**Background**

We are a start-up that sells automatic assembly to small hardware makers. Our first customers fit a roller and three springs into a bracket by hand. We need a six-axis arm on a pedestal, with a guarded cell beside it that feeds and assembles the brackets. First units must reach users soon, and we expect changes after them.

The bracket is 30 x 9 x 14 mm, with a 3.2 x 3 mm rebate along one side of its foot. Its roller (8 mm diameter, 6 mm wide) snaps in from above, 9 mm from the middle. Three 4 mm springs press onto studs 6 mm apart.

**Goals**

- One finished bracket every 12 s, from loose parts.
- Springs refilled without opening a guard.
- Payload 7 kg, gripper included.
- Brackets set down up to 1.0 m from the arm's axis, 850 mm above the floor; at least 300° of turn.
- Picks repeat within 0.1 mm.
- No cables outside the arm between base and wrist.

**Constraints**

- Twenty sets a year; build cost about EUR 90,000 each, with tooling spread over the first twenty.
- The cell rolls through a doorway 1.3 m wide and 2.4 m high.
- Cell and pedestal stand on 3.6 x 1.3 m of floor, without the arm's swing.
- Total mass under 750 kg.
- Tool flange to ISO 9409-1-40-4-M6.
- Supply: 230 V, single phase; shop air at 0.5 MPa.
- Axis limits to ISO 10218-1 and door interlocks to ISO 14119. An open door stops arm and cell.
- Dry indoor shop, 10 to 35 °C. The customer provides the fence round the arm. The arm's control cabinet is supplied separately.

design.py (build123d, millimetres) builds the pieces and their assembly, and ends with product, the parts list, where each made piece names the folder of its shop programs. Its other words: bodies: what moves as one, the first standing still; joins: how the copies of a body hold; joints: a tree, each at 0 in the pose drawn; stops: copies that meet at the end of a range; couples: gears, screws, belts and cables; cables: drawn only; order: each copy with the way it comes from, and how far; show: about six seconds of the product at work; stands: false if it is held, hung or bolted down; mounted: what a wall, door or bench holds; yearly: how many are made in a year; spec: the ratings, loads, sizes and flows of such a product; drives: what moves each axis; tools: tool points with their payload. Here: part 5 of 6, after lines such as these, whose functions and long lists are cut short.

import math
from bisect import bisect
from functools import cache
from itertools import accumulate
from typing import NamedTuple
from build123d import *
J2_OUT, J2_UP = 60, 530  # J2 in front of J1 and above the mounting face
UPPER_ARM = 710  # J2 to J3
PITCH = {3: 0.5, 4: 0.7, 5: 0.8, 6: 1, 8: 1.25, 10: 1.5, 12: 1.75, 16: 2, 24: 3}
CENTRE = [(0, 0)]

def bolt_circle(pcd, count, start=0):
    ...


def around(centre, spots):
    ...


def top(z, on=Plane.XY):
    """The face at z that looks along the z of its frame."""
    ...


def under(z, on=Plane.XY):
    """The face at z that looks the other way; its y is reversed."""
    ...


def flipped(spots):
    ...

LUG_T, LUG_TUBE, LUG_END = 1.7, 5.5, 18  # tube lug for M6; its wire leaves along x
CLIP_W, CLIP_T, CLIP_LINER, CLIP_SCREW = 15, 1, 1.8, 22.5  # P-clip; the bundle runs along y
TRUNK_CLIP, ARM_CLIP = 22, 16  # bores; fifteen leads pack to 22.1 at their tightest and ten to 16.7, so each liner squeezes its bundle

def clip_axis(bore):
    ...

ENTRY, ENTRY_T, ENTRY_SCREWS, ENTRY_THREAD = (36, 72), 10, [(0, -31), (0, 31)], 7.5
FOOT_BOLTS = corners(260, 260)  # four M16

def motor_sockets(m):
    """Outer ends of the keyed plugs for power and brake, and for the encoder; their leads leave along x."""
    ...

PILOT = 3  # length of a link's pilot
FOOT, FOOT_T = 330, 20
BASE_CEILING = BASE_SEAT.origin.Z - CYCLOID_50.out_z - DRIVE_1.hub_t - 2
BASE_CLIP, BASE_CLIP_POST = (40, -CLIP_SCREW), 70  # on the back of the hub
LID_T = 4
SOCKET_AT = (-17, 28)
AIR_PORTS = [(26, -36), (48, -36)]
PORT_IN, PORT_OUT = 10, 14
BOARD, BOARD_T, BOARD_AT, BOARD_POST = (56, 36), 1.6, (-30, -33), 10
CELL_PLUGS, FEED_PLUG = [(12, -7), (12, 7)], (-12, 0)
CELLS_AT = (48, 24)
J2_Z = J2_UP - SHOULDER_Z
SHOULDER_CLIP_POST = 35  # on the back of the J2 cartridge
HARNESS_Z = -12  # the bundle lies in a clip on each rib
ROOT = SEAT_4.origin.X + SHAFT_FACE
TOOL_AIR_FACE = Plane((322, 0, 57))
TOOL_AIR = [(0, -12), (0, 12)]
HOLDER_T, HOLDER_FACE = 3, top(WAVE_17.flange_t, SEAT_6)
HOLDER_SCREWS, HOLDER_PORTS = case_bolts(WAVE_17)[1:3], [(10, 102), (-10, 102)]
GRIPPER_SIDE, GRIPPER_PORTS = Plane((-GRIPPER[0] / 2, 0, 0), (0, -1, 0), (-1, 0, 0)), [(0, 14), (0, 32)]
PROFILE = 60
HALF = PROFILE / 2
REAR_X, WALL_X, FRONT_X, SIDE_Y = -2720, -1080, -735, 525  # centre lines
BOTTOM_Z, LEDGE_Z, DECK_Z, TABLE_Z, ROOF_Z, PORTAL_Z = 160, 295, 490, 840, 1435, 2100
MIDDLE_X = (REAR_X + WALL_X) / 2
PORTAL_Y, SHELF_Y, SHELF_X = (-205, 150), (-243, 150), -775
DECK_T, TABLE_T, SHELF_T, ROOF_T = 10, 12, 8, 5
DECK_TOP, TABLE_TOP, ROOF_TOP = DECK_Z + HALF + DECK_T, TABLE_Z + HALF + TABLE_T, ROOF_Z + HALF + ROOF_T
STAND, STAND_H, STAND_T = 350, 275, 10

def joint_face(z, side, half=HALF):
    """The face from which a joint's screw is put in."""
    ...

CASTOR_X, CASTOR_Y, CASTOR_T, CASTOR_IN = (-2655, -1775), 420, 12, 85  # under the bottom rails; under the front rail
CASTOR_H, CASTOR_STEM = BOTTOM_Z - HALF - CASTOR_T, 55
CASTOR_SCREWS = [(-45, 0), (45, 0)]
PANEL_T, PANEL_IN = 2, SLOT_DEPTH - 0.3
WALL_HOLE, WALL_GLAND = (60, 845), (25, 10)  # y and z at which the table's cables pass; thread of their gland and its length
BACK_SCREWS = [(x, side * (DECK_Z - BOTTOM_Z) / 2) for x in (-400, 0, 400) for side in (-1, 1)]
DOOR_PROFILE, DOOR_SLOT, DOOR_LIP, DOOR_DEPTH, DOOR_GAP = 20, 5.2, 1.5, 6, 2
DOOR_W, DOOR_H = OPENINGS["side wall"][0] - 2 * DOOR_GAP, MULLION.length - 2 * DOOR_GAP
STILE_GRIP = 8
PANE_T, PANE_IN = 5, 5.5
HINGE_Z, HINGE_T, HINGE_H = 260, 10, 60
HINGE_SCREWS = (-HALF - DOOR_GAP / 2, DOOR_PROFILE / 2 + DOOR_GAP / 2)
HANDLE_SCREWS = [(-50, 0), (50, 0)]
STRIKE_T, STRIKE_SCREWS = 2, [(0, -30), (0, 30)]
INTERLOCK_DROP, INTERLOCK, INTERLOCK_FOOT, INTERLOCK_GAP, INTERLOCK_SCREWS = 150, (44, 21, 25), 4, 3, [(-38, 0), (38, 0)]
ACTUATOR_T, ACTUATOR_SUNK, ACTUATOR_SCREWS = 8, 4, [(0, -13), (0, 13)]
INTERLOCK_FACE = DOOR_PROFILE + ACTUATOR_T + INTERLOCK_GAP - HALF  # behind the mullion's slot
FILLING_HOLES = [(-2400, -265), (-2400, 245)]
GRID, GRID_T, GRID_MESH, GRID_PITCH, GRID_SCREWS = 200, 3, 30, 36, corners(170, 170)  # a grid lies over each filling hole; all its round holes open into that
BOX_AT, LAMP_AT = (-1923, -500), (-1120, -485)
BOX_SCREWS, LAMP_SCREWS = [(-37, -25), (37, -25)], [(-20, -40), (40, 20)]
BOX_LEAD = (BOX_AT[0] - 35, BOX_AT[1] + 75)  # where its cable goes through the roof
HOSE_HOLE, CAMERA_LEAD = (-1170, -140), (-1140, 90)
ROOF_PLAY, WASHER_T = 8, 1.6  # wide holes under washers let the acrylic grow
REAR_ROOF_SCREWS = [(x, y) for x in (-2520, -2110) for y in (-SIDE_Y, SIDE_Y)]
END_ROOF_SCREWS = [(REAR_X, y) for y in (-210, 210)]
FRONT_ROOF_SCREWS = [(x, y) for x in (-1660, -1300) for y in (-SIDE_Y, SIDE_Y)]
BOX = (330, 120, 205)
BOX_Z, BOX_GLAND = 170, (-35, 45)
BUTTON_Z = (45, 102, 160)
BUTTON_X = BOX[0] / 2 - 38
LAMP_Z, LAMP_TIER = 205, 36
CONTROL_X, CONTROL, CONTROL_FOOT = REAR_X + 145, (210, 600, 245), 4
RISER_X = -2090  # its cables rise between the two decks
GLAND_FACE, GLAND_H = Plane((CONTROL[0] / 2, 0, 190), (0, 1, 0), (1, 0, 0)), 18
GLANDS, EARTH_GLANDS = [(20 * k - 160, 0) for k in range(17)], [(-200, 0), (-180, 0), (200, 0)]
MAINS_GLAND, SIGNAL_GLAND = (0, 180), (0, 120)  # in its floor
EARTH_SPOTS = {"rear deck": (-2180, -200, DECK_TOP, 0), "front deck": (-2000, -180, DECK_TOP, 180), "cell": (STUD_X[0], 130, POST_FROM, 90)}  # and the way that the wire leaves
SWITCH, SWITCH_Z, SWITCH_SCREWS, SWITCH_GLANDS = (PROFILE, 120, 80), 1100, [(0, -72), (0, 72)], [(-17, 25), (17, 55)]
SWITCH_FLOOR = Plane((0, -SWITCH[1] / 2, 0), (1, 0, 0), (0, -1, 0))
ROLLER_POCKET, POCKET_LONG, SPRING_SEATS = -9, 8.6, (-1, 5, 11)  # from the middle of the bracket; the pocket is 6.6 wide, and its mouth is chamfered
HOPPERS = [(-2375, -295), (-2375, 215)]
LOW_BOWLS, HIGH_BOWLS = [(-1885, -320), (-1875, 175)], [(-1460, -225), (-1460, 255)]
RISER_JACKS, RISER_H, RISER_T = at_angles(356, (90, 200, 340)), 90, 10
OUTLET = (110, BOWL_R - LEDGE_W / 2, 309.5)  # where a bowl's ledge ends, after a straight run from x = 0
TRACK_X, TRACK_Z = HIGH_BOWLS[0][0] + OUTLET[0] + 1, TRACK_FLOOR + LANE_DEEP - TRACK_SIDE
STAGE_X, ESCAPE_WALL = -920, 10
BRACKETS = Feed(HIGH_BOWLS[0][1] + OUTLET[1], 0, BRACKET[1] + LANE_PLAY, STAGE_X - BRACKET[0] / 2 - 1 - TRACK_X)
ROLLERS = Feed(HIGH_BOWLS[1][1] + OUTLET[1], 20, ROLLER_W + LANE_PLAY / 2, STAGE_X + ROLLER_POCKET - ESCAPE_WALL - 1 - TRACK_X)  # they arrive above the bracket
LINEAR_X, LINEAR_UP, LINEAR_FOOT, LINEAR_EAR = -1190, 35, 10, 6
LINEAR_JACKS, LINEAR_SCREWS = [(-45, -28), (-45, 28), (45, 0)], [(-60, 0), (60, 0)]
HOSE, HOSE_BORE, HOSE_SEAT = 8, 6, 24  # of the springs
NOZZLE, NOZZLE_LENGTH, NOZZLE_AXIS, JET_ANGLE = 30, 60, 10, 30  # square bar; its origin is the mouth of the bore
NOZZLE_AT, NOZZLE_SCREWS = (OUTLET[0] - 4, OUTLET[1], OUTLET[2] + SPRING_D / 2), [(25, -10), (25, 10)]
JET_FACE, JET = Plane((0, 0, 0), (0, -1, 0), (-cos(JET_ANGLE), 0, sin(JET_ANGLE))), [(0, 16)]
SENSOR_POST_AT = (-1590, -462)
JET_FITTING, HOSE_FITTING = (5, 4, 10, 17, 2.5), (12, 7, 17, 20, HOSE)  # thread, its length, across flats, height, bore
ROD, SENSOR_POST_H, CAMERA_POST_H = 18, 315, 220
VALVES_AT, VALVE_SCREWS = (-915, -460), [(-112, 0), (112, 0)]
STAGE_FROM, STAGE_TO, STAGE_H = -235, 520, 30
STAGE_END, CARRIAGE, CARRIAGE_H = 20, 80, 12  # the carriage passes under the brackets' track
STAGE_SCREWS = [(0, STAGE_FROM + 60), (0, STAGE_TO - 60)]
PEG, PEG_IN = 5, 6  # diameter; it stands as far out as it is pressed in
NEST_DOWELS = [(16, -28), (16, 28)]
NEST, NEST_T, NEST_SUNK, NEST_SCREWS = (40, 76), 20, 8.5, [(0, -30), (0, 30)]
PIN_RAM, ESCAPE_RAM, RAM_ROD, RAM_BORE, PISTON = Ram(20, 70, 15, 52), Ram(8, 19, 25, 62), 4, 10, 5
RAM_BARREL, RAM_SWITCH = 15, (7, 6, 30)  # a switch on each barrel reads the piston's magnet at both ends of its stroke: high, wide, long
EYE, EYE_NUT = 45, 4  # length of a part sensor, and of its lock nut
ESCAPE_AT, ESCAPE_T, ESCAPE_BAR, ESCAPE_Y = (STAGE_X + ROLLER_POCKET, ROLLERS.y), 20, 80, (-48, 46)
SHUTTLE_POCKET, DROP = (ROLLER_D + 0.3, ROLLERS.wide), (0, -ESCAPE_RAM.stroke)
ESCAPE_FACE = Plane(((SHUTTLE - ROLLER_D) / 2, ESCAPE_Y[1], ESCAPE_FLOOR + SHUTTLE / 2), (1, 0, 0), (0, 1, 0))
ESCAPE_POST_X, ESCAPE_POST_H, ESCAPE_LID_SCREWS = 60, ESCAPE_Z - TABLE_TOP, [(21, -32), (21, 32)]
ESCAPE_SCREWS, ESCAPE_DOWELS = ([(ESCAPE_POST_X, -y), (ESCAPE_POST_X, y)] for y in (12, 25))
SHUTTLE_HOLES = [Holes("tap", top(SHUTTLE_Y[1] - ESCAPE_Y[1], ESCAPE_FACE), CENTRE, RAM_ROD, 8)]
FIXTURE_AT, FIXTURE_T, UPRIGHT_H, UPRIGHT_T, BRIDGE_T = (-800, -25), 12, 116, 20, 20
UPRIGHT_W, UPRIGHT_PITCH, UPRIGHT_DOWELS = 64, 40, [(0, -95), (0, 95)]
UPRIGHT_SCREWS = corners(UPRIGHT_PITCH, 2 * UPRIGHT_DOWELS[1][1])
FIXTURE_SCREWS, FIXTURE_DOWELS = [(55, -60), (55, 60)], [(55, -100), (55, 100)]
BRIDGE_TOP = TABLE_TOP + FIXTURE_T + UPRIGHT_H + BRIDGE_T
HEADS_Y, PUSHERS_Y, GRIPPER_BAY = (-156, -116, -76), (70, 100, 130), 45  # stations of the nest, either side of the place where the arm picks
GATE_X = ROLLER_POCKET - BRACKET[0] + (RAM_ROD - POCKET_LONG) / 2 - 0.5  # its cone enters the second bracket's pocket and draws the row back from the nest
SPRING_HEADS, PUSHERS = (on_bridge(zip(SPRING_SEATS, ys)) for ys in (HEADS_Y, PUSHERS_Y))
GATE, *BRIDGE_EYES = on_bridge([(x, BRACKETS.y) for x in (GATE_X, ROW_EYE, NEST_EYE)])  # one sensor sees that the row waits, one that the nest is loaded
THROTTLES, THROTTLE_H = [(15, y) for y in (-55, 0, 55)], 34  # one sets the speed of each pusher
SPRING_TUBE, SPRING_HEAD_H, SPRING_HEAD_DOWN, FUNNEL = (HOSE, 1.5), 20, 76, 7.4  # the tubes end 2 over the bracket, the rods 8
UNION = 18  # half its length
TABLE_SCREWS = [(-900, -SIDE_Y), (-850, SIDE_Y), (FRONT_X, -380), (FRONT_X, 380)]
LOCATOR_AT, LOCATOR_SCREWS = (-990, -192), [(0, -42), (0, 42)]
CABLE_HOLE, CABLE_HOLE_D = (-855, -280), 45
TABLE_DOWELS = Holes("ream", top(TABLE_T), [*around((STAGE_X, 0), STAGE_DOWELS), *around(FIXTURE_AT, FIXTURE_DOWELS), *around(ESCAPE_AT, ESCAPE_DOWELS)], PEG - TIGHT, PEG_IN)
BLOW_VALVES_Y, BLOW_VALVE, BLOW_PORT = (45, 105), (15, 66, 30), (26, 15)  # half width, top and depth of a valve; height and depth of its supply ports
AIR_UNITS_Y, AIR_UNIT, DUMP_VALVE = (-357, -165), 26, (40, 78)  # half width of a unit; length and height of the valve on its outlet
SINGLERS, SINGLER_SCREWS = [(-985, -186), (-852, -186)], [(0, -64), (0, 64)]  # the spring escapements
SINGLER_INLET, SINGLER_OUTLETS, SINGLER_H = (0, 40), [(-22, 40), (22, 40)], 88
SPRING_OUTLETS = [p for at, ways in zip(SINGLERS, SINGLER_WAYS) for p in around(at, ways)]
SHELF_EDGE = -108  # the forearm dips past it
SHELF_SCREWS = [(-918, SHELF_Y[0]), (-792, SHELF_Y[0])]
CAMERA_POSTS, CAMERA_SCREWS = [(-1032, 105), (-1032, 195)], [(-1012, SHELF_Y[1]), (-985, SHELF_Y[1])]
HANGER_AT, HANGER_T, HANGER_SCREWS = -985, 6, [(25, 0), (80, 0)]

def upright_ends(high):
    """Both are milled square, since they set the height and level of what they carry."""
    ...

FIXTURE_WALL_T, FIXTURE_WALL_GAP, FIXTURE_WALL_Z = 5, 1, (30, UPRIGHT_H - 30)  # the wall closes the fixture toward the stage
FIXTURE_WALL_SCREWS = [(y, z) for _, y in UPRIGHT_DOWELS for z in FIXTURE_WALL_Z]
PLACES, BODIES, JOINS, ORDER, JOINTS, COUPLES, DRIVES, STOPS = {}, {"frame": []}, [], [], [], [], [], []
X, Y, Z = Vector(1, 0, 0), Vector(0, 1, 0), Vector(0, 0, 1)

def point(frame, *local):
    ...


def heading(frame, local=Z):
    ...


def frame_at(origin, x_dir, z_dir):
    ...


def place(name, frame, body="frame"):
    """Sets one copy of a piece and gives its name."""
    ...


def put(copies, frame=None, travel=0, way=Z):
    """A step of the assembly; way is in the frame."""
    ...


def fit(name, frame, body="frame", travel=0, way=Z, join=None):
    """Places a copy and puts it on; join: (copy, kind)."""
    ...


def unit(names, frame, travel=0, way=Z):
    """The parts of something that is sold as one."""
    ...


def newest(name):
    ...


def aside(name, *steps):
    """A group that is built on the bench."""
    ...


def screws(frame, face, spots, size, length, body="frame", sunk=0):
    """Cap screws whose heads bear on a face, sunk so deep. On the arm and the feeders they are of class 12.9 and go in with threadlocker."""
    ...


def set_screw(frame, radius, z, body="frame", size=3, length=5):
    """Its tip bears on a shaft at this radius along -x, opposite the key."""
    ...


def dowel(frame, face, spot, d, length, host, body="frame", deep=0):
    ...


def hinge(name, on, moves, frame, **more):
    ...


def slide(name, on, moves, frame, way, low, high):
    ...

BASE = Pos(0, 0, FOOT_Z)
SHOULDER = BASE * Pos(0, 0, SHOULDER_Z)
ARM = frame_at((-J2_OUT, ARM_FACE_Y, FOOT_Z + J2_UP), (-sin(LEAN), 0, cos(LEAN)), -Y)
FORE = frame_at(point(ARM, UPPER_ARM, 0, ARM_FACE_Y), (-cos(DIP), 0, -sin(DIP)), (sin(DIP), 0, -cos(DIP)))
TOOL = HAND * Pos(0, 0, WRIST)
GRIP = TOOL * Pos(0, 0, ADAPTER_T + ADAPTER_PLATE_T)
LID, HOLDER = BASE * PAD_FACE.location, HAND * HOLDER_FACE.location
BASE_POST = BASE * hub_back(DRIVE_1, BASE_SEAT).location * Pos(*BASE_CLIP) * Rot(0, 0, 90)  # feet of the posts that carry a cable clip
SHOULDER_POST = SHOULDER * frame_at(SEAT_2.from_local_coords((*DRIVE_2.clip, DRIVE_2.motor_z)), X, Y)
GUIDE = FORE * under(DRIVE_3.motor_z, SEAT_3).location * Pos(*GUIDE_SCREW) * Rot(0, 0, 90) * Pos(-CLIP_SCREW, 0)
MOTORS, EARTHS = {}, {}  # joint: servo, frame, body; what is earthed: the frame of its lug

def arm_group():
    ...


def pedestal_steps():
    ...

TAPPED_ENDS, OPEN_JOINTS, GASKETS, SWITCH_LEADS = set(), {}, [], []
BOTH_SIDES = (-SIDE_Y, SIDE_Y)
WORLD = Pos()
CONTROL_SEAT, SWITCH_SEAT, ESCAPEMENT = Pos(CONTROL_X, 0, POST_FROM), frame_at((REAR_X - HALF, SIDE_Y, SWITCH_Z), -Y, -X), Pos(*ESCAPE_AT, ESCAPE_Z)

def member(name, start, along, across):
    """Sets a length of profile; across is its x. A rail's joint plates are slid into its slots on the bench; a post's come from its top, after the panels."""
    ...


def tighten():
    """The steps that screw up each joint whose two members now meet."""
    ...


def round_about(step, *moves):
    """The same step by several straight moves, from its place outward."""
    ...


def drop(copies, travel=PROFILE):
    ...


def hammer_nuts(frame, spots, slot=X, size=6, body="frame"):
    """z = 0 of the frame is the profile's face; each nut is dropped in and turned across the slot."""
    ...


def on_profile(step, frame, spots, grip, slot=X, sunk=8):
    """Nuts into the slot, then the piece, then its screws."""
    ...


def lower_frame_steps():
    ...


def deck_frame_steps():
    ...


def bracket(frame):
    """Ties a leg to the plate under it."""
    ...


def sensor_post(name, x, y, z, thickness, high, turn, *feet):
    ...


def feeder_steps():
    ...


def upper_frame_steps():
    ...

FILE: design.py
def cylinder(joint, name, ram, seat, turn):
    """Screws a cylinder in, and clamps its switch on at an angle. It pushes with 39 N at 0.5 MPa, less its spring."""
    pair, (high, _, long) = [place(name, seat), place(f"{name} rod", seat, joint)], RAM_SWITCH
    switch = seat * Pos(0, 0, ram.high - 15 - (PISTON + ram.stroke) / 2) * Rot(0, 0, turn)
    slide(joint, "frame", joint, seat, -Z, 0, ram.stroke)
    DRIVES.append({"joint": joint, "by": pair, "rated": 32, "peak": 36, "speed": 300, "brake": False})
    STOPS.extend({"joint": joint, "at": at, "between": pair[::-1]} for at in (0, ram.stroke))
    SWITCH_LEADS.append(point(switch, (RAM_BARREL + high) / 2, 0, long / 2) if heading(seat)[2] > 0.5 else point(switch, RAM_BARREL / 2 + high, 0, long / 2 - 3))
    return [put(pair, seat, ram.reach + 5), fit("Cylinder switch", switch, travel=ram.high, join=(pair[0], "clamp"))]


def pegged(name, frame, faces, spots, body="frame"):
    """The steps that set a piece down and press the station's dowels into it."""
    return [fit(name, frame, body), *[dowel(frame, face, spot, PEG, 2 * PEG_IN, newest(name), body, PEG_IN) for face in faces for spot in spots]]


def escapement_steps():
    lid = ESCAPEMENT * Pos(0, 0, ESCAPE_T)
    slid_on = [(0, -12, 0), (0, 0, 30)]
    group = aside("escapement", *pegged("Escapement", ESCAPEMENT, [under(0)], flipped(ESCAPE_DOWELS)), *cylinder("shuttle", "Escapement cylinder", ESCAPE_RAM, ESCAPEMENT * ESCAPE_FACE.location, -90),
                  round_about(fit("Thin nut M4", ESCAPEMENT * SHUTTLE_HOLES[0].face.location, "shuttle"), *slid_on), round_about(fit("Shuttle", ESCAPEMENT, "shuttle"), *slid_on),  # the nut locks the shuttle on the rod
                  fit("Escapement lid", lid, travel=10), screws(lid, top(ESCAPE_T), ESCAPE_LID_SCREWS, 5, 30), fit("Part sensor", lid * Pos(0, 0, ESCAPE_T), travel=25),
                  *cylinder("roller press", "Press cylinder", ESCAPE_RAM, lid * Pos(*DROP, ESCAPE_T), 180))
    return [drop(place("Escapement post", ESCAPEMENT * frame_at((ESCAPE_POST_X - UPRIGHT_T / 2, 0, -ESCAPE_POST_H), Y, X))),
            round_about(screws(ESCAPEMENT, under(-ESCAPE_POST_H - TABLE_T), ESCAPE_SCREWS, 6, 25), (0, 0, -120), (250, 0, 0)), drop(group), screws(ESCAPEMENT, top(ESCAPE_T), ESCAPE_SCREWS, 6, 30)]


def table_steps():
    frame, level, fixture = Pos(0, 0, TABLE_Z + HALF), Pos(0, 0, TABLE_TOP), Pos(*FIXTURE_AT, TABLE_TOP)
    stage, valves, bridge = level * Pos(STAGE_X, 0), level * Pos(*VALVES_AT), fixture * Pos(0, 0, FIXTURE_T + UPRIGHT_H)
    nest = stage * Pos(0, 0, STAGE_H + CARRIAGE_H)
    steps = [*hammer_nuts(frame, TABLE_SCREWS[:2]), *hammer_nuts(frame, TABLE_SCREWS[2:], Y), drop(aside("table", *pegged("Table", frame, [TABLE_DOWELS.face], TABLE_DOWELS.spots)), 30), screws(frame, top(TABLE_T), TABLE_SCREWS, 6, 20),
             fit("Cable bush", level * Pos(*CABLE_HOLE), travel=20, join=("Table-1", "rests")),
             drop([place("Stage", stage), place("Stage motor", stage), place("Stage carriage", stage, "carriage")]), screws(stage, top(STAGE_H - 20), STAGE_SCREWS, 6, 20, sunk=20)]
    for name, feed in (("Track", BRACKETS), ("Roller track", ROLLERS)):
        steps += [fit(name, Pos(TRACK_X, feed.y, TRACK_Z + feed.lift), travel=feed.length, way=X),
                  round_about(screws(Pos(LINEAR_X, feed.y, TRACK_Z + feed.lift), under(-LINEAR_EAR), LINEAR_SCREWS, 4, 12), (0, 0, -14), (0, -80, 0), (0, 0, 200), (0, -2 * SIDE_Y, 0))]
    heads = [bridge * Pos(x, y, BRIDGE_T) for x, y in SPRING_HEADS]
    low, high = STAGE_FROM + STAGE_END + CARRIAGE / 2, STAGE_TO - STAGE_END - CARRIAGE / 2
    slide("transfer", "frame", "carriage", stage, Y, low, high)
    STOPS.extend({"joint": "transfer", "at": at, "between": ["Stage carriage-1", "Stage-1"]} for at in (low, high))
    DRIVES.append({"joint": "transfer", "by": ["Stage-1", "Stage carriage-1"], "rated": 170, "peak": 500, "speed": 500, "brake": False})
    uprights = [aside(f"upright at {y}", *pegged("Fixture upright", fixture * frame_at((x, y + UPRIGHT_T / 2, FIXTURE_T), X, -Y), upright_ends(UPRIGHT_H), CENTRE)) for x, y in UPRIGHT_DOWELS]
    back = fixture * frame_at((-UPRIGHT_W / 2, 0, FIXTURE_T), -Y, -X)
    press = aside("fixture", fit("Fixture base", fixture), drop(uprights),
                  screws(fixture, under(6.5), UPRIGHT_SCREWS, 6, 16, sunk=7), fit("Fixture bridge", bridge, travel=20), screws(bridge, top(BRIDGE_T), UPRIGHT_SCREWS, 6, 30),
                  fit("Fixture wall", back, travel=20), screws(back, top(FIXTURE_WALL_T), FIXTURE_WALL_SCREWS, 5, 16),
                  *[s for at in heads for s in (fit("Spring head", at * Pos(0, 0, -SPRING_HEAD_DOWN), travel=SPRING_HEAD_DOWN + 5), set_screw(at, HOSE / 2, -BRIDGE_T / 2, size=5, length=8),
                                                fit("Hose union", at * Pos(0, 0, SPRING_HEAD_H), travel=25, join=(newest("Spring head"), "clamp")))],
                  *[s for joint, (x, y), turn in zip(("pusher 1", "pusher 2", "pusher 3", "gate"), [*PUSHERS, GATE], (180, 180, 180, -90)) for s in cylinder(joint, "Pin cylinder", PIN_RAM, bridge * Pos(x, y, BRIDGE_T), turn)],
                  drop([place("Part sensor", bridge * Pos(x, y, BRIDGE_T)) for x, y in BRIDGE_EYES], 25),
                  drop([place("Speed control", bridge * Pos(x, y, BRIDGE_T)) for x, y in THROTTLES], 15))
    return [*steps, *escapement_steps(), drop(aside("nest", *pegged("Nest", nest, [under(0)], flipped(NEST_DOWELS), "carriage")), 20),
            screws(nest, top(NEST_T - NEST_SUNK), NEST_SCREWS, 5, 16, "carriage", NEST_SUNK), fit("Valve island", valves, travel=30), screws(valves, top(12), VALVE_SCREWS, 6, 20),
            drop(press), screws(fixture, top(FIXTURE_T), FIXTURE_SCREWS, 6, 20), fit("Spring locator", level * Pos(*LOCATOR_AT), travel=20), screws(level * Pos(*LOCATOR_AT), top(8), LOCATOR_SCREWS, 6, 18)]


def shelf_steps():
    level, side = Pos(0, 0, ROOF_Z + HALF), frame_at((HANGER_AT, SHELF_Y[0] - HALF, ROOF_Z), X, -Y)
    steps = [drop([member("Shelf post", (SHELF_X, y, TABLE_TOP), Z, X) for y in SHELF_Y]), screws(Pos(0, 0, TABLE_Z + HALF), under(0), flipped([(SHELF_X, y) for y in SHELF_Y]), 8, 30),
             *bracket(Pos(SHELF_X, SHELF_Y[0] - HALF, TABLE_TOP) * Rot(0, 0, -90)), drop([member("Shelf beam", (WALL_X + HALF, y, ROOF_Z), X, -Z) for y in SHELF_Y], 70), *tighten(),
             *on_profile(fit("Shelf", level, travel=20), level, SHELF_SCREWS, SHELF_T), *on_profile(fit("Camera plate", level, travel=20), level, CAMERA_SCREWS, SHELF_T),
             *on_profile(fit("Hanger", side, travel=20), side, HANGER_SCREWS, HANGER_T)]
    for name, (x, y), (u, v), turn in zip(("Single spring escapement", "Spring escapement"), SINGLERS, CAMERA_POSTS, (0, -90)):
        seat = level * Pos(x, y, SHELF_T)
        steps += [unit([name, f"{name} slide"], seat, 20), screws(seat, top(8), SINGLER_SCREWS, 6, 14), *sensor_post("Camera post", u, v, ROOF_Z + HALF + SHELF_T, SHELF_T, CAMERA_POST_H - 45, turn)]
    for y in AIR_UNITS_Y:
        face = frame_at((WALL_X + HALF, y, DECK_Z), Y, X)
        steps += on_profile(unit(["Air service unit", "Dump valve"], face, 20), face, [(42, 0)], 4)
    for y in BLOW_VALVES_Y:
        face = frame_at((WALL_X + HALF, y, DECK_Z), Y, X)
        steps += on_profile(fit("Blow valve", face, travel=20), face, CENTRE, 4)
    return steps


def filling_grid(x, y):
    """The steps that bolt a grid over a filling hole; its nuts lie inside the guard."""
    seat = Pos(x, y, ROOF_TOP)
    back = seat * under(-ROOF_T).location
    from_below = lambda name, z: put([place(name, back * Pos(u, v, z)) for u, v in GRID_SCREWS], back, 15)
    return [fit("Filling grid", seat, travel=10), screws(seat, top(GRID_T), GRID_SCREWS, 6, 14), from_below("Washer M6", 0), from_below("Thin nut M6", WASHER_T)]


def roof_steps():
    level, box, lamp = Pos(0, 0, ROOF_Z + HALF), Pos(*BOX_AT, ROOF_TOP), Pos(*LAMP_AT, ROOF_TOP)
    (along, across), spots = around(LAMP_AT, LAMP_SCREWS), REAR_ROOF_SCREWS + FRONT_ROOF_SCREWS + END_ROOF_SCREWS
    rear = aside("rear roof with grids", fit("Rear roof", level), *[s for at in FILLING_HOLES for s in filling_grid(*at)])
    buttons = [place(name, box * frame_at((BUTTON_X, -BOX[1] / 2, BOX_Z + z), X, -Y)) for name, z in zip(("Stop button", "Push button", "Push button"), BUTTON_Z)]
    tiers = [place(name, lamp * Pos(0, 0, LAMP_Z + k * LAMP_TIER)) for k, name in enumerate(("Green lamp", "Yellow lamp", "Red lamp", "Lamp cap"))]
    return [*hammer_nuts(level, [*around(BOX_AT, BOX_SCREWS), along]), *hammer_nuts(level, [across, *END_ROOF_SCREWS], Y),
            *hammer_nuts(level, REAR_ROOF_SCREWS + FRONT_ROOF_SCREWS), drop(rear, 20), fit("Front roof", level, travel=20), drop([place("Washer M6", Pos(x, y, ROOF_TOP)) for x, y in spots], 5), screws(level, top(ROOF_T + WASHER_T), spots, 6, 16),
            fit("Swivel post", box, travel=20), screws(box, top(6), BOX_SCREWS, 6, 20), drop([place("Operator box", box), *buttons]), drop([place("Lamp stand", lamp), *tiers]), screws(lamp, top(6), LAMP_SCREWS, 6, 20)]


def door_steps(body, x, way):
    door, middle = frame_at((x + way * (HALF + DOOR_GAP), -SIDE_Y - HALF, (DECK_Z + ROOF_Z) / 2), X * way, -Y), DOOR_PROFILE / 2
    stiles = [door * frame_at((u, -DOOR_H / 2, -middle), X * inward, Y) for u, inward in ((middle, 1), (DOOR_W - middle, -1))]
    knuckles, handle = [door * Pos(-DOOR_GAP / 2, y) for y in (-HINGE_Z, HINGE_Z)], door * Pos(DOOR_W - middle, 0) * Rot(0, 0, 90)
    catch = door * frame_at((DOOR_W + DOOR_GAP, 0, -HALF), Y, -X)
    stile_screws = lambda stile: screws(stile, top(STILE_GRIP - DOOR_PROFILE, joint_face(0, "+x", middle)), [(middle, 0), (DOOR_H - middle, 0)], 5, 20, body, 12)
    steps = [fit("Door stile", stiles[0], body), put([place("Door rail", door * frame_at((DOOR_PROFILE, s * (DOOR_H / 2 - middle), -middle), Y, X), body) for s in (-1, 1)], door, 20, X), stile_screws(stiles[0]),
             fit("Door pane", door * Pos(DOOR_W / 2, 0, -middle - PANE_T / 2), body, DOOR_W, X), fit("Door stile", stiles[1], body, 20, -X), stile_screws(stiles[1])]
    steps += [*hammer_nuts(handle, HANDLE_SCREWS, X, 4, body), fit("Door handle", handle, body, 20), screws(handle, top(5.5), HANDLE_SCREWS, 4, 10, body, 31)]
    strike = door * Pos(DOOR_W - middle, 0) * under(-DOOR_PROFILE).location
    actuator, switch = Pos(0, 0, -INTERLOCK_DROP) * strike, Pos(0, 0, -INTERLOCK_DROP) * catch
    for name, at, spots, grip, length in (("Door strike", strike, STRIKE_SCREWS, STRIKE_T, 6), ("Door actuator", actuator, ACTUATOR_SCREWS, ACTUATOR_T - ACTUATOR_SUNK, 8)):
        steps += [*hammer_nuts(at, spots, Y, 4, body), fit(name, at, body, 10), screws(at, top(grip), spots, 4, length, body, ACTUATOR_SUNK)]
    for at in knuckles:
        steps += [*hammer_nuts(at, [(HINGE_SCREWS[1], 0)], Y, 4, body), put([place("Hinge door leaf", at, body), place("Hinge frame leaf", at)], at, 20), screws(at, top(HINGE_T - 4.5), [(HINGE_SCREWS[1], 0)], 4, 10, body, 5)]
    hinge(body, "frame", body, knuckles[0] * frame_at((0, 0, HINGE_T), X, -Y), range=[0, 180], holds_by="hand")  # it swings freely, and the magnet of its catch holds it shut
    fitted = [*on_profile(fit("Door catch", catch, travel=25), catch, CENTRE, 8, sunk=30), *on_profile(fit("Door switch", switch, travel=25), switch, INTERLOCK_SCREWS, INTERLOCK_FOOT),
              *[s for at in knuckles for s in hammer_nuts(at, [(HINGE_SCREWS[0], 0)], Y)], put(aside(body, *steps), door, 40),
              *[screws(at, top(HINGE_T - 6.5), [(HINGE_SCREWS[0], 0)], 6, 12, sunk=7) for at in knuckles]]
    STOPS.extend([{"joint": body, "at": 0, "between": [newest("Door strike"), newest("Door catch")]}, {"joint": body, "at": 180, "between": [newest("Hinge door leaf"), newest("Hinge frame leaf")]}])
    return fitted


def castor_steps():
    steps = []
    for x, y, turn in [*[(x, y, turn) for x in CASTOR_X for y, turn in zip(BOTH_SIDES, (0, 180))], *[(FRONT_X, y, 90) for y in (-CASTOR_Y, CASTOR_Y)]]:
        foot = Pos(x, y, CASTOR_H) * Rot(0, 0, turn)
        steps += [*on_profile(fit("Castor plate", foot, travel=20, way=-Z), foot * under(CASTOR_T).location, CASTOR_SCREWS, CASTOR_T), fit("Castor", foot * Pos(0, CASTOR_IN, -CASTOR_H) * Rot(0, 0, -135 - turn), travel=CASTOR_STEM + 5, way=-Z),
                  fit("Flange nut M12", foot * Pos(0, CASTOR_IN, CASTOR_T), travel=CASTOR_STEM)]
    return steps


def back_steps():
    back = frame_at((REAR_X - HALF, 0, (BOTTOM_Z + DECK_Z) / 2), -Y, -X)
    return [*on_profile(fit("Back panel", back, travel=20), back, BACK_SCREWS, PANEL_T), *on_profile(fit("Main switch", SWITCH_SEAT, travel=20), SWITCH_SEAT, SWITCH_SCREWS, CONTROL_FOOT, Y)]


CELL = aside("cell", *lower_frame_steps(), *castor_steps(), *deck_frame_steps(), *feeder_steps(), *upper_frame_steps(), *table_steps(), *shelf_steps(), *roof_steps(), *back_steps(),
             *door_steps("rear door", REAR_X, 1), *door_steps("front door", WALL_X, -1))
ROBOT = arm_group()
ORDER += [*pedestal_steps(), put(CELL, WORLD, 200, -X), drop(ROBOT, 900), screws(BASE, top(FOOT_T), FOOT_BOLTS[1:3], 16, 40),
          round_about(screws(BASE, top(FOOT_T), FOOT_BOLTS[::3], 16, 40), (0, 0, 45), (-150, 0, 0))]


# ================================================================ Harness
# The controller stands in a cabinet of its own; its lead ends in the hood of the multipole connector.
# Rails: 230 V three-phase from each of six servo drives; 24 V 4 A for the brakes; 5 V 1 A for the encoders; 3.6 V 0.3 mA from the cells; air at 0.5 MPa.
# J1, J2: drives of 6 A, 13 A peak; cable 4 x 1 mm2 and a brake pair. J3: 3.5 A, 8 A peak, and J4: 1.6 A, 4 A peak; cable 4 x 0.5 mm2 and a brake pair.
# J5, J6: drives of 1 A, 3 A peak; cable 4 x 0.25 mm2 and a brake pair. Each brake has its own output on its drive, and closes without power.
# Each encoder has a screened cable of three pairs to its drive: 5 V, data, battery. The battery board feeds all six through the connector's insert.
# Earth: the core in each motor's cable earths the link that carries it; base, upper arm, cell frame and both decks have a wire and a lug of their own.
# Two tubes lead from the ports on the connector plate to those on the forearm, and through a coil to the gripper; their valve is in the cabinet.
# The cell takes 230 V 10 A through its lockable main switch to the control box, which gives 24 V 10 A to the operator box, lamp, door switches, sensors and valves.
# A signal lead joins box and cabinet: a screened pair for each stop channel, and a fieldbus. The arm comes down only on "nest ready".
# The stage moves only on "arm clear", and while the switches of the three pushers and the roller press read "back" and the gate's reads "down". A stroke that misses its far point stops the cycle.
# Three part sensors, two ring sensors and six two-point cylinder switches take 17 inputs of the valve island. Two of its outputs work the blow valves; its lead also carries the safety relay's outputs to the two dump valves.
# The box holds a driver of 230 V 1 A for each of the four bowls, two separators and two linear feeders, and a servo drive of 1 A, 3 A peak for the stage.
# The stop button on the operator box and the two coded door switches open the drives' two torque-off channels in the cabinet, cut feeders and stage, and drop both dump valves, which vent the air.
# The range of every axis is a safety-rated soft limit of the controller (ISO 10218-1); J1 to J3 have a stop behind it.
# The fence or scanner that the site must put round the arm joins those channels; none is drawn
# Shop air enters the first service unit (0.5 MPa), whose dump valve feeds the valve island and the second unit (0.2 MPa). Both dump valves stay on while the cell runs.
# The second feeds two blow valves, one to a nozzle; each is pulsed when its own spring escapement wants a spring.
# The trunk is of single leads, rated for 360 degrees of twist a metre. It is gripped on both sides of J1 to J4, by clips in base, shoulder and upper arm and by entries in elbow and forearm, so no twist reaches a plug.
# The clip in the base holds it beside the axis of J1. From there it hangs in a loop and rises on the axis, free for 0.6 m or more to the clip in the shoulder.
# Between the two entries the six leads of the wrist run free for 0.77 m or more, in a loop round the J3 motor and through a loose guide, so J4 twists them by 235 degrees a metre at most.
SHOULDER_EXIT, ARM_EXIT, ELBOW_EXIT = 11, 14, 18  # how many stations of the trunk come before each branch
BASE_LOOP_R = 50
BASE_GRIP = BASE_POST * Pos(-CLIP_SCREW, 0, BASE_CLIP_POST + clip_axis(TRUNK_CLIP))
BASE_LOOP = Pos(-BASE_LOOP_R, 0, BASE_GRIP.position.Z - BASE_LOOP_R)
LOOP_X, LOOP_Y, LOOP_Z, LOOP_R = -155, -16, -7, 54
COIL_R, COIL_Z, COIL_PITCH, COIL_TURNS = 48, 45, 10, 5  # a turn more still lies clear of the adapter

TRUNK = [("frame", LID, (*SOCKET_AT, -12), (0, 0, -1)), *[("frame", BASE_GRIP, (0, way * CLIP_W / 2, 0), Y) for way in (-1, 1)],
         *[("frame", BASE_LOOP * Rot(0, -turn, 0), (0, BASE_GRIP.position.Y * (1 - turn / 270), BASE_LOOP_R), -X) for turn in (0, 90, 180, 270)],
         ("frame", BASE, (0, 0, BASE_CEILING - 35), Z), ("shoulder", SHOULDER, (0, 0, 64), Z), *[("shoulder", SHOULDER_POST, (-CLIP_SCREW, way * CLIP_W / 2, SHOULDER_CLIP_POST + clip_axis(TRUNK_CLIP)), -Y) for way in (1, -1)],
         ("shoulder", SHOULDER, (-38, -8, 197), (-7, -4, 6)), ("shoulder", SHOULDER, (-J2_OUT, -50, J2_Z), -Y), ("upper arm", ARM, (0, 0, -54), Z), ("upper arm", ARM, (48, 0, HARNESS_Z), X),
         ("upper arm", ARM, (UPPER_ARM - 60, 0, HARNESS_Z), X), ("upper arm", ARM, (UPPER_ARM, 0, -70), -Z), ("elbow", FORE, (0, -33, 0), Y),
         ("elbow", FORE, (8, -4, -30), -Z), ("elbow", FORE, (-24, -4, LOOP_Z - LOOP_R), -X), ("elbow", FORE, (LOOP_X, LOOP_Y, LOOP_Z - LOOP_R), -X), ("elbow", FORE, (LOOP_X - LOOP_R, LOOP_Y, LOOP_Z), Z),
         ("elbow", FORE, (LOOP_X, LOOP_Y, LOOP_Z + LOOP_R), X), ("elbow", GUIDE, (0, 0, clip_axis(TRUNK_CLIP)), Y), ("elbow", FORE, (35, -15, 24), (6, 2, -5)),
         ("elbow", FORE, (95, 0, 0), X), ("forearm", FORE, (ROOT + PILOT + ENTRY_T, 0, 0), X)]
# Where each lead lies in the bundle: as far as J2, as far as the elbow's entry, and from there on. A motor has its power lead and its encoder's.
WRIST_LEADS = bolt_circle(8.2, 6)
LEADS = {"J1": [[(4.8, -5.8)], [(-0.6, -8.5)]], "J2": [[(6.1, 4.4)], [(8.5, -1.1)]], "earth": [[(3, 8.8)]],
         "J3": [[(-5.5, -5.9), (-2, -5)], [(-0.6, -3.2), (3.5, -4.7)]], "J4": [[(-5.6, 5.7), (-2.1, 4.9)], [(-1.2, 1.7), (1.9, 0.4)]],
         "J5": [[(3.5, -0.4), (6.3, -1.1), WRIST_LEADS[5]], [(-8.8, -2.1), (-6, -2.1), WRIST_LEADS[4]]], "J6": [[(-5.3, -0.1), (-2.6, 0), WRIST_LEADS[3]], [(-8.8, 1.9), (-6.1, 1.9), WRIST_LEADS[2]]],
         "air": [[(0.8, 5.8), (5.7, 2.8), WRIST_LEADS[0]], [(-1.8, 8.9), (2.9, 5.7), WRIST_LEADS[1]]]}


def station(body, frame, at, way, shift=Vector()):
    return [body, [round(c, 1) for c in Vector(point(frame, at)) + shift], [round(c, 3) for c in heading(frame, Vector(way).normalized())]]


def strand(spots, count=None):
    """One cable of the trunk; it keeps its place in the bundle round each bend."""
    across, last, through = [Y, Z], -X, []
    for k, (body, frame, at, way) in enumerate(TRUNK[:count]):
        now, (u, v) = Vector(heading(frame, Vector(way).normalized())), spots[bisect((ARM_EXIT, ELBOW_EXIT), k)]
        if last.cross(now).length > 1e-3:
            across = [axis.rotate(Axis((0, 0, 0), last.cross(now)), last.get_angle(now)) for axis in across]
        through, last = [*through, station(body, frame, at, way, across[0] * u + across[1] * v)], now
    return through


def motor_cable(joint, socket, d, count, side, *by):
    """socket: 0 power and brake, 1 encoder; side: the end of the plug that it enters; by: further stations in the link."""
    m, frame, body = MOTORS[joint]
    x, y, z = motor_sockets(m)[socket]
    link = SHOULDER if body == "shoulder" else FORE
    through = [*strand(LEADS[joint][socket], count), *[station(body, link, *s) for s in by], station(body, frame, (side * x, y - d / 2 - 1, z), -X * side)]
    return {"d": d, "finish": ("orange rubber", "green rubber")[socket], "through": through}


def air_tubes(k):
    x, y = TOOL_AIR[k]
    port, inlet = FORE * TOOL_AIR_FACE.location * Pos(x, y), GRIP * GRIPPER_SIDE.location * Pos(*GRIPPER_PORTS[k])
    inner = [station("frame", LID, (*AIR_PORTS[k], LID_T - PORT_IN), -Z), *strand(LEADS["air"][k])[1:], station("forearm", FORE, (262, y, 33), X), station("forearm", port, (-17, 0, -24), X), station("forearm", port, (0, 0, -PORT_IN), Z)]
    union, along = HOLDER * Pos(*HOLDER_PORTS[k], HOLDER_T), TOOL_AIR_FACE.origin.X
    loop = [station("forearm", port, (0, 0, PORT_OUT), Z), station("forearm", FORE, (along - 8, 48, 104 - 6 * k), Y), station("forearm", FORE, (along - 6, 104 - 6 * k, 45), -Z),
            station("wrist", union, (0, 0, -70), Z), station("wrist", union, (0, 0, -PORT_IN), Z)]  # the service loop of J5 hangs free beside the belt cover
    coil = [station("flange" if turn > 180 * COIL_TURNS else "wrist", TOOL * Rot(0, 0, turn), (-COIL_R, 0, COIL_Z + COIL_PITCH * (k / 2 + turn / 360)), -Y) for turn in range(0, 360 * COIL_TURNS, 90)]
    outer = [station("wrist", union, (0, 0, PORT_OUT), Z), station("wrist", TOOL, (-20 - 8 * k, 62, COIL_Z - 6 + 5 * k), (-4, -7, 2)), *coil, station("flange", inlet, (22 * (2 * k - 1), 0, 45), Y), station("flange", inlet, (0, 0, 10), -Z)]
    return [{"d": 4, "finish": "blue plastic", "through": through} for through in (inner, loop, outer)]


def battery_leads():
    board = LID * Pos(*BOARD_AT, -BOARD_POST - BOARD_T)
    cells = [[station("frame", LID * Pos(*CELLS_AT), (y, -6, -16), -Z), station("frame", LID, (y + 14, -6, -50), (-2, -1, 0)), station("frame", board, (x, y, -7), Z)] for x, y in CELL_PLUGS]
    feed = [station("frame", board, (*FEED_PLUG, -7), -Z), station("frame", LID, (-41, -8, -40), Y), station("frame", LID, (-39, SOCKET_AT[1], -12), Z)]
    return [{"d": 2.5, "finish": "red plastic", "through": through} for through in (*cells, feed)]


def earth_wires():
    lug = lambda body, name: [station(body, EARTHS[name], (LUG_END + reach, 0, LUG_TUBE / 2 + lift), -X) for reach, lift in ((14, 3), (0, 0))]
    base = [station("frame", LID, (SOCKET_AT[0] + 20, SOCKET_AT[1], -12), -Z), station("frame", BASE, (75, -44, BASE_CEILING - 50), Z), *lug("frame", "base")]
    arm = [*strand(*LEADS["earth"], ARM_EXIT), station("upper arm", ARM, (30, 8, -24), X), *lug("upper arm", "upper arm")]
    cell = []
    for gland, (name, (x, y, z, _)) in zip(EARTH_GLANDS, EARTH_SPOTS.items()):
        start = station("frame", CONTROL_SEAT * GLAND_FACE.location, (*gland, GLAND_H), Z)
        by = [((RISER_X - 40, y, start[1][2]), X), ((RISER_X, y, z - 30), Z)] if z == DECK_TOP else [((x, gland[0], z + 50), -Z)]
        cell.append([start, *[station("frame", WORLD, *s) for s in by], *lug("frame", name)])
    return [{"d": 3.5, "finish": "#a8c814 plastic", "through": through} for through in (base, arm, *cell)]


def spring_hoses():
    """From the nozzles of the low bowls through the roof to the spring escapements, and from those down to the heads."""
    level, runs = ROOF_Z + HALF + SHELF_T, []
    for k, (bowl_at, at) in enumerate(zip(LOW_BOWLS, SINGLERS)):
        (x, y), = around(at, [SINGLER_INLET])
        (u, v, z), roof = point(Pos(*bowl_at, DECK_TOP) * Pos(NOZZLE_AT), NOZZLE_LENGTH + HOSE_FITTING[3], 0, 0), (HOSE_HOLE[0], HOSE_HOLE[1] + 12 * k - 6)
        runs.append(("clear", [((u, v, z), X), ((u + 40, v, z + 45), Z), ((u + 70, v, 1060), (1, 0, 2)), ((*roof, ROOF_Z - 40), Z), ((*roof, ROOF_TOP + 20), Z),
                               (((roof[0] + x) / 2, roof[1], level + 160 + 30 * k), X), ((x, y, level + SINGLER_H), -Z)]))
    for (x, y), seat, head in zip(SPRING_OUTLETS, SPRING_SEATS, HEADS_Y):
        runs.append(("white plastic", [((x, y, level), -Z), ((x, y, 1380), -Z), ((STAGE_X + 3 * seat - 15, y, 1215), -Z), ((STAGE_X + seat, head, BRIDGE_TOP + SPRING_HEAD_H + UNION), -Z)]))
    return [{"d": HOSE, "finish": finish, "through": [station("frame", WORLD, p, Vector(way)) for p, way in run]} for finish, run in runs]


def cell_tubes():
    """Service units to valves; each valve to its cylinder or blow nozzle."""
    floor, face = TABLE_TOP + 2.5, VALVES_AT[1] + 48
    valve = lambda k: [(VALVES_AT[0] + 20 * k - 90, face, TABLE_TOP + 8), (VALVES_AT[0] + 20 * k - 90, face + 14, TABLE_TOP + 8)]
    left = lambda k, y: [*valve(k), (WALL_X + 36 + 5 * k, face + 30 + 7 * k, floor), (WALL_X + 36 + 5 * k, y, floor)]
    port = lambda k, side, out=0: (WALL_X + HALF + 62, AIR_UNITS_Y[k] + side * (AIR_UNIT + out) + (side > 0) * DUMP_VALVE[0], DECK_Z + 20)
    routes = [(8, [port(0, 1), port(1, -1)]),
              (8, [port(0, 1), port(0, 1, 25), (CABLE_HOLE[0], CABLE_HOLE[1] - 12, TABLE_Z - 80), (CABLE_HOLE[0], CABLE_HOLE[1] - 12, TABLE_TOP + 30), (VALVES_AT[0] + 96, face + 50, TABLE_TOP + 45), (VALVES_AT[0] + 96, face, TABLE_TOP + 22)])]
    for k, (x, y) in enumerate(SINGLERS):
        lane, z = WALL_X + 36 + 5 * k, ROOF_Z + HALF + SHELF_T + 64
        routes.append((4, [*left(k, SHELF_EDGE + 20), (lane, SHELF_EDGE + 38, floor + 25), (lane, SHELF_EDGE + 38, z + 10), (lane + 12, y + 15, z + 45), (x - 24, y - 20, z + 30), (x - 24, y - 20, z)]))
    x, y, z = point(ESCAPEMENT * ESCAPE_FACE.location, 0, 0, ESCAPE_RAM.high)
    routes.append((4, [*left(2, y + 10), (x - 60, y + 45, z - 10), (x, y + 32, z), (x, y, z)]))
    for k, (x, y, z) in ((3, point(ESCAPEMENT, *DROP, 2 * ESCAPE_T + ESCAPE_RAM.high)), (5, (STAGE_X + GATE_X, BRACKETS.y, BRIDGE_TOP + PIN_RAM.high))):
        run = WALL_X + 36 + 5 * k
        routes.append((4, [*left(k, y - 50), (run, y - 25, floor + 25), (run, y - 25, z + 20), (run + 25, y, z + 45), (x - 25, y, z + 45), (x, y, z + 25), (x, y, z)]))
    routes.append((4, [*left(4, LOCATOR_AT[1] - 25), (WALL_X + 50, LOCATOR_AT[1], TABLE_TOP + 40), (LOCATOR_AT[0] - 20, LOCATOR_AT[1], TABLE_TOP + 60)]))
    for k, ((x, y), (u, v)) in enumerate(zip(around(FIXTURE_AT, PUSHERS), around(FIXTURE_AT, THROTTLES))):
        lane, side, z = STAGE_X + 58 - 5 * k, FIXTURE_AT[1] - 135, BRIDGE_TOP + 10
        routes += [(4, [*valve(7 + k), (lane, face + 50, floor + 6), (lane, side - 25, floor + 6), (lane, side, floor + 30), (lane, side, z - 20), (lane + 10, side + 25, z), (lane + 10, v - 20, z), (lane + 30, v, z), (u - 16, v, z)]),
                   (4, [(u, v, BRIDGE_TOP + THROTTLE_H), (u, v, z + 50), (u - 50, y, z + 75), (x + 25, y, z + 75), (x, y, z + 60), (x, y, BRIDGE_TOP + PIN_RAM.high)])]
    (half, _, deep), (up, out) = BLOW_VALVE, BLOW_PORT
    supply = lambda k, side, reach=0: (WALL_X + HALF + out, BLOW_VALVES_Y[k] + side * (half + reach), DECK_Z + up)
    routes += [(6, [port(1, 1), port(1, 1, 25), supply(0, -1, 25), supply(0, -1)]), (6, [supply(0, 1), supply(1, -1)])]
    for k, (x, y) in enumerate(LOW_BOWLS):
        outlet = lambda reach, rise=0: (WALL_X + HALF + deep + reach, BLOW_VALVES_Y[k], DECK_Z + up + rise)
        z, lane, jet = WALL_HOLE[1] + 12 * k - 6, 50 + 5 * k, Pos(x, y, DECK_TOP) * Pos(NOZZLE_AT) * JET_FACE.location * Pos(*JET[0], JET_FITTING[3])
        routes.append((4, [outlet(0), outlet(15), outlet(35, 20), outlet(35, 80), (WALL_X + 70, WALL_HOLE[0], z - 30), (WALL_X + 45, WALL_HOLE[0], z), (WALL_X - 50, WALL_HOLE[0], z), (WALL_X - 80, lane, z - 30), (WALL_X - 80, lane, DECK_TOP + 35), (WALL_X - 105, lane, DECK_TOP + 12), (x + 215, lane, DECK_TOP + 12), (x + 190, lane + math.copysign(25, y), DECK_TOP + 12),
                           (x + 190, y + OUTLET[1] + 50, DECK_TOP + 60), point(jet, -50, -20, -90), point(jet, -50, 0, 20), point(jet, -25, 0, 55), point(jet, 0, 0, 35), point(jet, 0, 0, 0)]))
    return [laid(d, route, "black plastic") for d, route in routes]


def cell_cables():
    """Each rises from its gland to the deck and lies on it, or in the slot of a post, as far as its load."""
    lying, wall, front = DECK_TOP + 4, WALL_X - HALF - 12, HALF - SIDE_Y
    near = lambda k, x: [(RISER_X + 20, front + 6 + 7 * k, lying), (x, front + 6 + 7 * k, lying)]
    middle = lambda k, x: [(RISER_X + 30, 7 * k - 12, lying), (-1700, 7 * k - 12, lying), (x, 7 * k + 10, lying)]
    lane = lambda k: WALL_HOLE[0] + 8 * k - 20
    by_table = lambda k: [*middle(k, wall - 50), (wall - 25, lane(k), lying + 30), (wall - 25, lane(k), WALL_HOLE[1] - 35), (WALL_X - 20, lane(k), WALL_HOLE[1]), (WALL_X + 45, lane(k), WALL_HOLE[1]), (WALL_X + 85, lane(k) - 25, WALL_HOLE[1]),
                          (CABLE_HOLE[0] + 10 * k - 25, CABLE_HOLE[1] + 35, WALL_HOLE[1]), (CABLE_HOLE[0] + 10 * k - 25, CABLE_HOLE[1], TABLE_TOP)]
    bowl_side = lambda x, y, z: [(x - 190, y, lying + 25), (x - 185, y, z + 60), (x - 150, y, z + 90)]
    separator = lambda x, y: [(RISER_X - 25, 0.8 * y, lying + 15), (x + STAND / 2 + 25, y, lying + 45), (x + STAND / 2 + 20, y, DECK_TOP + STAND_H + 20), (x + 132, y, DECK_TOP + STAND_H + 60)]
    (box_x, box_y), = around(BOX_AT, [BOX_GLAND])
    switch_y, switch_z = INTERLOCK_FACE + INTERLOCK[1] / 2 - SIDE_Y, (DECK_Z + ROOF_Z - INTERLOCK[0]) / 2 - INTERLOCK_DROP
    routes = [
        (6, [(RISER_X + 5, GLANDS[0][0] - 15, lying + 4), *near(0, MIDDLE_X - 25), (MIDDLE_X, front + 6, lying + 30), (MIDDLE_X, front - 7, lying + 100), (MIDDLE_X, front - 7, 1000), (MIDDLE_X, front + 6, 1080), (MIDDLE_X, front + 6, ROOF_Z - 150), (*BOX_LEAD, ROOF_Z - 20), (*BOX_LEAD, ROOF_TOP), (box_x, box_y, ROOF_TOP + BOX_Z - 50), (box_x, box_y, ROOF_TOP + BOX_Z - 14)]),
        *[(4, [(RISER_X + 20, front + 9 + 4 * side, lying + 6), (MIDDLE_X - 100, front + 9 + 4 * side, lying + 6), (MIDDLE_X + side * 45 - 20, front + 9 + 4 * side, lying + 6), (MIDDLE_X + side * 45, front + 3, lying + 40),
               (MIDDLE_X + side * 45, front + 3, switch_z - 90), (MIDDLE_X + side * 45, switch_y, switch_z - 45), (MIDDLE_X + side * 45, switch_y, switch_z)]) for side in (-1, 1)],
        (5, [*near(1, RISER_X + 50), (MIDDLE_X + 60, front + 13, lying), (MIDDLE_X + 120, front + 4, lying), (LAMP_AT[0] - 30, front + 4, lying), (*LAMP_AT, lying + 30), (*LAMP_AT, ROOF_TOP + LAMP_Z)]),
        (4, [*near(2, SENSOR_POST_AT[0] - 60), (SENSOR_POST_AT[0], SENSOR_POST_AT[1] - 12, lying + 70), (SENSOR_POST_AT[0], SENSOR_POST_AT[1] - 12, DECK_TOP + SENSOR_POST_H - 65)]),
        (6, bowl_side(*LOW_BOWLS[0], DECK_TOP)),
        (6, separator(*HOPPERS[0])),
        (6, [(RISER_X + 30, -60, lying), (-1760, -60, lying), *bowl_side(*HIGH_BOWLS[0], DECK_TOP + RISER_H + RISER_T)]),
        (6, [*middle(0, LINEAR_X - 80), (LINEAR_X, BRACKETS.y + 65, lying + 30), (LINEAR_X, BRACKETS.y + 65, TRACK_Z - 80), (LINEAR_X, BRACKETS.y + 28, TRACK_Z - 50)]),
        (7, [*by_table(2), (CABLE_HOLE[0] - 5, CABLE_HOLE[1] - 25, TABLE_TOP + 20), (CABLE_HOLE[0] - 5, VALVES_AT[1] + 90, TABLE_TOP + 20), (CABLE_HOLE[0] - 5, VALVES_AT[1] + 48, TABLE_TOP + 20)]),
        (7, [*by_table(3), (STAGE_X + 55, CABLE_HOLE[1], TABLE_TOP + 30), (STAGE_X + 29, CABLE_HOLE[1], TABLE_TOP + 32)]),
        *[(4, [*middle(4 + k, CAMERA_LEAD[0] - 25), (CAMERA_LEAD[0], CAMERA_LEAD[1] + 4 * k - 2, lying + 30), (CAMERA_LEAD[0], CAMERA_LEAD[1] + 4 * k - 2, ROOF_TOP + 10), (WALL_X - 35, CAMERA_LEAD[1] + 4 * k - 6, ROOF_TOP + 35),
               (x + 10, CAMERA_LEAD[1] + 4 * k - 6, ROOF_TOP + 35), (x + 22, y, ROOF_TOP + 60), (x + 12, y, ROOF_Z + HALF + SHELF_T + CAMERA_POST_H - 60)]) for k, (x, y) in enumerate(CAMERA_POSTS)],
        (6, [*middle(6, -1330), (-1250, 130, lying), (LINEAR_X, ROLLERS.y - 95, lying), (LINEAR_X, ROLLERS.y - 65, lying + 30), (LINEAR_X, ROLLERS.y - 65, TRACK_Z - 80), (LINEAR_X, ROLLERS.y - 28, TRACK_Z - 50)]),
        (6, [(RISER_X + 30, 64, lying), (-1730, 64, lying), (-1660, 210, lying), *bowl_side(*HIGH_BOWLS[1], DECK_TOP + RISER_H + RISER_T + ROLLERS.lift)]),
        (6, bowl_side(*LOW_BOWLS[1], DECK_TOP)),
        (6, separator(*HOPPERS[1])),
    ]
    glands = [point(CONTROL_SEAT * GLAND_FACE.location, *gland, GLAND_H) for gland in GLANDS]
    return [laid(d, [(x, y, z), (RISER_X - 40, y, z), (RISER_X, y, z + 40), (RISER_X, y, DECK_TOP - 12), *route]) for (x, y, z), (d, route) in zip(glands, routes)]


def supply_cables():
    """The mains from the floor to the main switch and on to the box, and the signal lead to the arm's cabinet."""
    (x, y, z), (u, v, _) = (point(SWITCH_SEAT * SWITCH_FLOOR.location, *gland, GLAND_H) for gland in SWITCH_GLANDS)
    (a, b, c), (p, q, _) = (point(CONTROL_SEAT, *gland, -GLAND_H) for gland in (MAINS_GLAND, SIGNAL_GLAND))
    return [laid(10, [(u, v, z), (u, v, 55), (u, v - 50, 5), (u, v - 150, 5)]), laid(10, [(x, y, z), (x, y, 95), (x, y - 50, 45), (x, b + 50, 45), (x + 50, b, 45), (a - 50, b, 45), (a, b, 95), (a, b, c)]),
            laid(10, [(p, q, c), (p, q, 55), (p + 50, q, 5), (p + 150, q, 5), (p + 200, q + 50, 5), (p + 200, SIDE_Y - PROFILE, 5)])]


def island_cables():
    """From the valve island to the sensors and cylinder switches of the station, and down through the table to the dump and blow valves."""
    face, eye, routes = VALVES_AT[1] + 48, EYE + 1 - BRIDGE_T, []
    socket = lambda x, z=22: [(VALVES_AT[0] + x, face, TABLE_TOP + z), (VALVES_AT[0] + x, face + 25, TABLE_TOP + z)]
    sensors = [*[(x, y, ROOF_Z + HALF + SHELF_T + 62) for at in SINGLERS for x, y in around(at, [(-34, 50)])], *[(x, y, BRIDGE_TOP + eye) for x, y in around(FIXTURE_AT, BRIDGE_EYES)], point(ESCAPEMENT, 0, 0, 2 * ESCAPE_T + eye)]
    for layer, ends in enumerate((sensors, SWITCH_LEADS)):
        for k, (x, y, z) in enumerate(ends):
            run, rise, floor = WALL_X + 36 + 5 * k, max(y + 25 + 15 * layer, BRACKETS.y + 36 + 5 * layer), TABLE_TOP + 7 + 4 * layer
            routes.append([*socket(12 * k - 90 + 6 * layer, 22 + 4 * layer), (run, face + 70, floor), (run, rise - 20, floor), (run, rise, floor + 20), (run, rise, z + 45), (run + 12, rise, z + 60), (x - 12, rise, z + 60), (x, y, z + 40), (x, y, z)])
    coils = [*[(WALL_X + HALF + 62, y + AIR_UNIT + DUMP_VALVE[0] / 2, DECK_Z + DUMP_VALVE[1]) for y in AIR_UNITS_Y], *[(WALL_X + HALF + BLOW_PORT[1], y, DECK_Z + BLOW_VALVE[1]) for y in BLOW_VALVES_Y]]
    for k, (x, y, z) in enumerate(coils):
        u, v = CABLE_HOLE[0] + 5 * k - 7, CABLE_HOLE[1] + 13
        routes.append([*socket(66 + 6 * k), (u, v - 20, TABLE_TOP + 65), (u, v, TABLE_TOP + 45), (u, v, TABLE_Z - 90), (x, y, z + 60), (x, y, z)])
    return [laid(3, route) for route in routes]


def laid(d, spots, finish="grey plastic"):
    """A fixed cable; at a bend it keeps the heading of the longer run."""
    spots = [Vector(*p) for p in spots]
    runs = [b - a for a, b in zip(spots, spots[1:])]
    ways = [runs[0], *[max(pair, key=lambda run: run.length) for pair in zip(runs, runs[1:])], runs[-1]]
    return {"d": d, "finish": finish, "through": [station("frame", WORLD, p, way) for p, way in zip(spots, ways)]}


CABLES = [
    motor_cable("J1", 0, 7, SHOULDER_EXIT, -1, ((24, 2, 184), X)),
    motor_cable("J1", 1, 5, SHOULDER_EXIT, -1, ((22, 4, 216), X)),
    motor_cable("J2", 0, 7, SHOULDER_EXIT, 1, ((-42, 12, 185), (-2, 1, 6)), ((-88, 62, 246), (-5, 3, 0))),
    motor_cable("J2", 1, 5, SHOULDER_EXIT, 1, ((-36, 18, 195), (-2, 1, 6)), ((-80, 92, 244), (-5, 4, 0))),
    motor_cable("J3", 0, 6, ELBOW_EXIT, -1, ((-6, 22, -37), (0, 3, -1))),
    motor_cable("J3", 1, 5, ELBOW_EXIT, -1, ((0, 8, -36), (0, 2, -1)), ((-6, 56, -44), Y)),
    motor_cable("J4", 0, 6, ELBOW_EXIT, -1, ((20, 8, 36), (1, 3, 1))),
    motor_cable("J4", 1, 5, ELBOW_EXIT, -1, ((0, 5, 28), (0, 3, 1))),
    motor_cable("J5", 0, 4, len(TRUNK), 1, ((255, -12, 24), (5, -1, 1))),
    motor_cable("J5", 1, 4, len(TRUNK), 1, ((254, -35, 17), (5, -1, 1))),
    motor_cable("J6", 0, 4, len(TRUNK), 1, ((258, 10, -25), X)),
    motor_cable("J6", 1, 4, len(TRUNK), 1, ((258, 25, -25), (6, 1, 0)), ((300, 36, -24), X)),
    *air_tubes(0), *air_tubes(1), *battery_leads(), *earth_wires(), *spring_hoses(), *cell_cables(), *supply_cables(), *island_cables(), *cell_tubes()
]

# The arm takes a finished bracket from the nest, backs out past the shelf, swings round, turns the bracket and lets it go behind the pedestal.
# Meanwhile the nest takes the next bracket from its track and a spring from each head; the pushers seat them, and the escapement puts the roller in.
SHOW = [
    {"move": {"J2": 6, "J3": 12, "J5": -18, "gate": 12}, "seconds": 0.6},
    {"move": {"left jaw": 2, "right jaw": 2}, "seconds": 0.2},
    {"move": {"J2": 0, "J3": 0, "J5": 0}, "seconds": 0.5},
    {"move": {"J2": -45, "J3": 22, "J5": 23, "transfer": BRACKETS.y}, "seconds": 1},
    {"move": {"J1": 20, "gate": 0}, "seconds": 0.25},
    {"move": {"J1": 50, "gate": 12}, "seconds": 0.25},
    *[{"move": {"J1": 90 + 40 * k, "J4": 20 + 20 * k, "J5": 10 - 15 * k, "J6": 60 + 60 * k, "transfer": y}, "seconds": 0.35} for k, y in enumerate(HEADS_Y)],
    {"move": {"J2": 0, "J3": 25, "J4": 0, "J5": -25, "J6": 90, "transfer": PUSHERS_Y[0]}, "seconds": 0.7},
    *[{"move": move, "seconds": 0.1} for k, y in enumerate(PUSHERS_Y, 1) for move in ({"transfer": y, "left jaw": 0, "right jaw": 0}, {f"pusher {k}": 12}, {f"pusher {k}": 0})],
    {"move": {"J2": -45, "J3": 22, "J5": 23, "J6": 0, "transfer": ROLLERS.y + DROP[1]}, "seconds": 0.75},
    {"move": {"J1": 150, "shuttle": ESCAPE_RAM.stroke}, "seconds": 0.2},
    {"move": {"J1": 125, "roller press": 22}, "seconds": 0.2},
    {"move": {"J1": 100, "roller press": 0}, "seconds": 0.2},
    {"move": {"J1": 0, "shuttle": 0, "transfer": 0}, "seconds": 1.15},
]


# ================================================================ Pieces
CREAM, GREEN, LILAC, GREY = "#f1efe6 paint", "#b4e6a8 paint", "#dcdff2 paint", "#c5c5bb paint"
BLACK, BLUE, STEEL, BARE = "#141414 paint", "#7272cc paint", "steel", "aluminium"
CAST = "aluminium A356"  # the foundry heat-treats it to T6 before it is milled
BAR, SHEET, MILD, PROFILE_ALLOY = "aluminium 6061-T6", "aluminium 5052-H32", "mild steel S235", "aluminium 6063-T6"


def thread(frame, d, depth, male=False, fine=0):
    return {"male": male, "d": d, "pitch": fine or PITCH[d], "from": point(frame, 0, 0, 0), "to": point(frame, 0, 0, -depth)}


def tapped(*holes):
    return [thread(h.face.location * Pos(x, y), h.d, h.depth, fine=h.fine) for h in holes if h.kind == "tap" for x, y in h.spots]


def made(material, finish):
    return {"material": material, "finish": finish}


def bought(name, material, finish, grams, threads=None, **more):
    return {"bought": name, "material": material, "finish": finish, "grams": grams, **({"threads": threads} if threads else {}), **more}
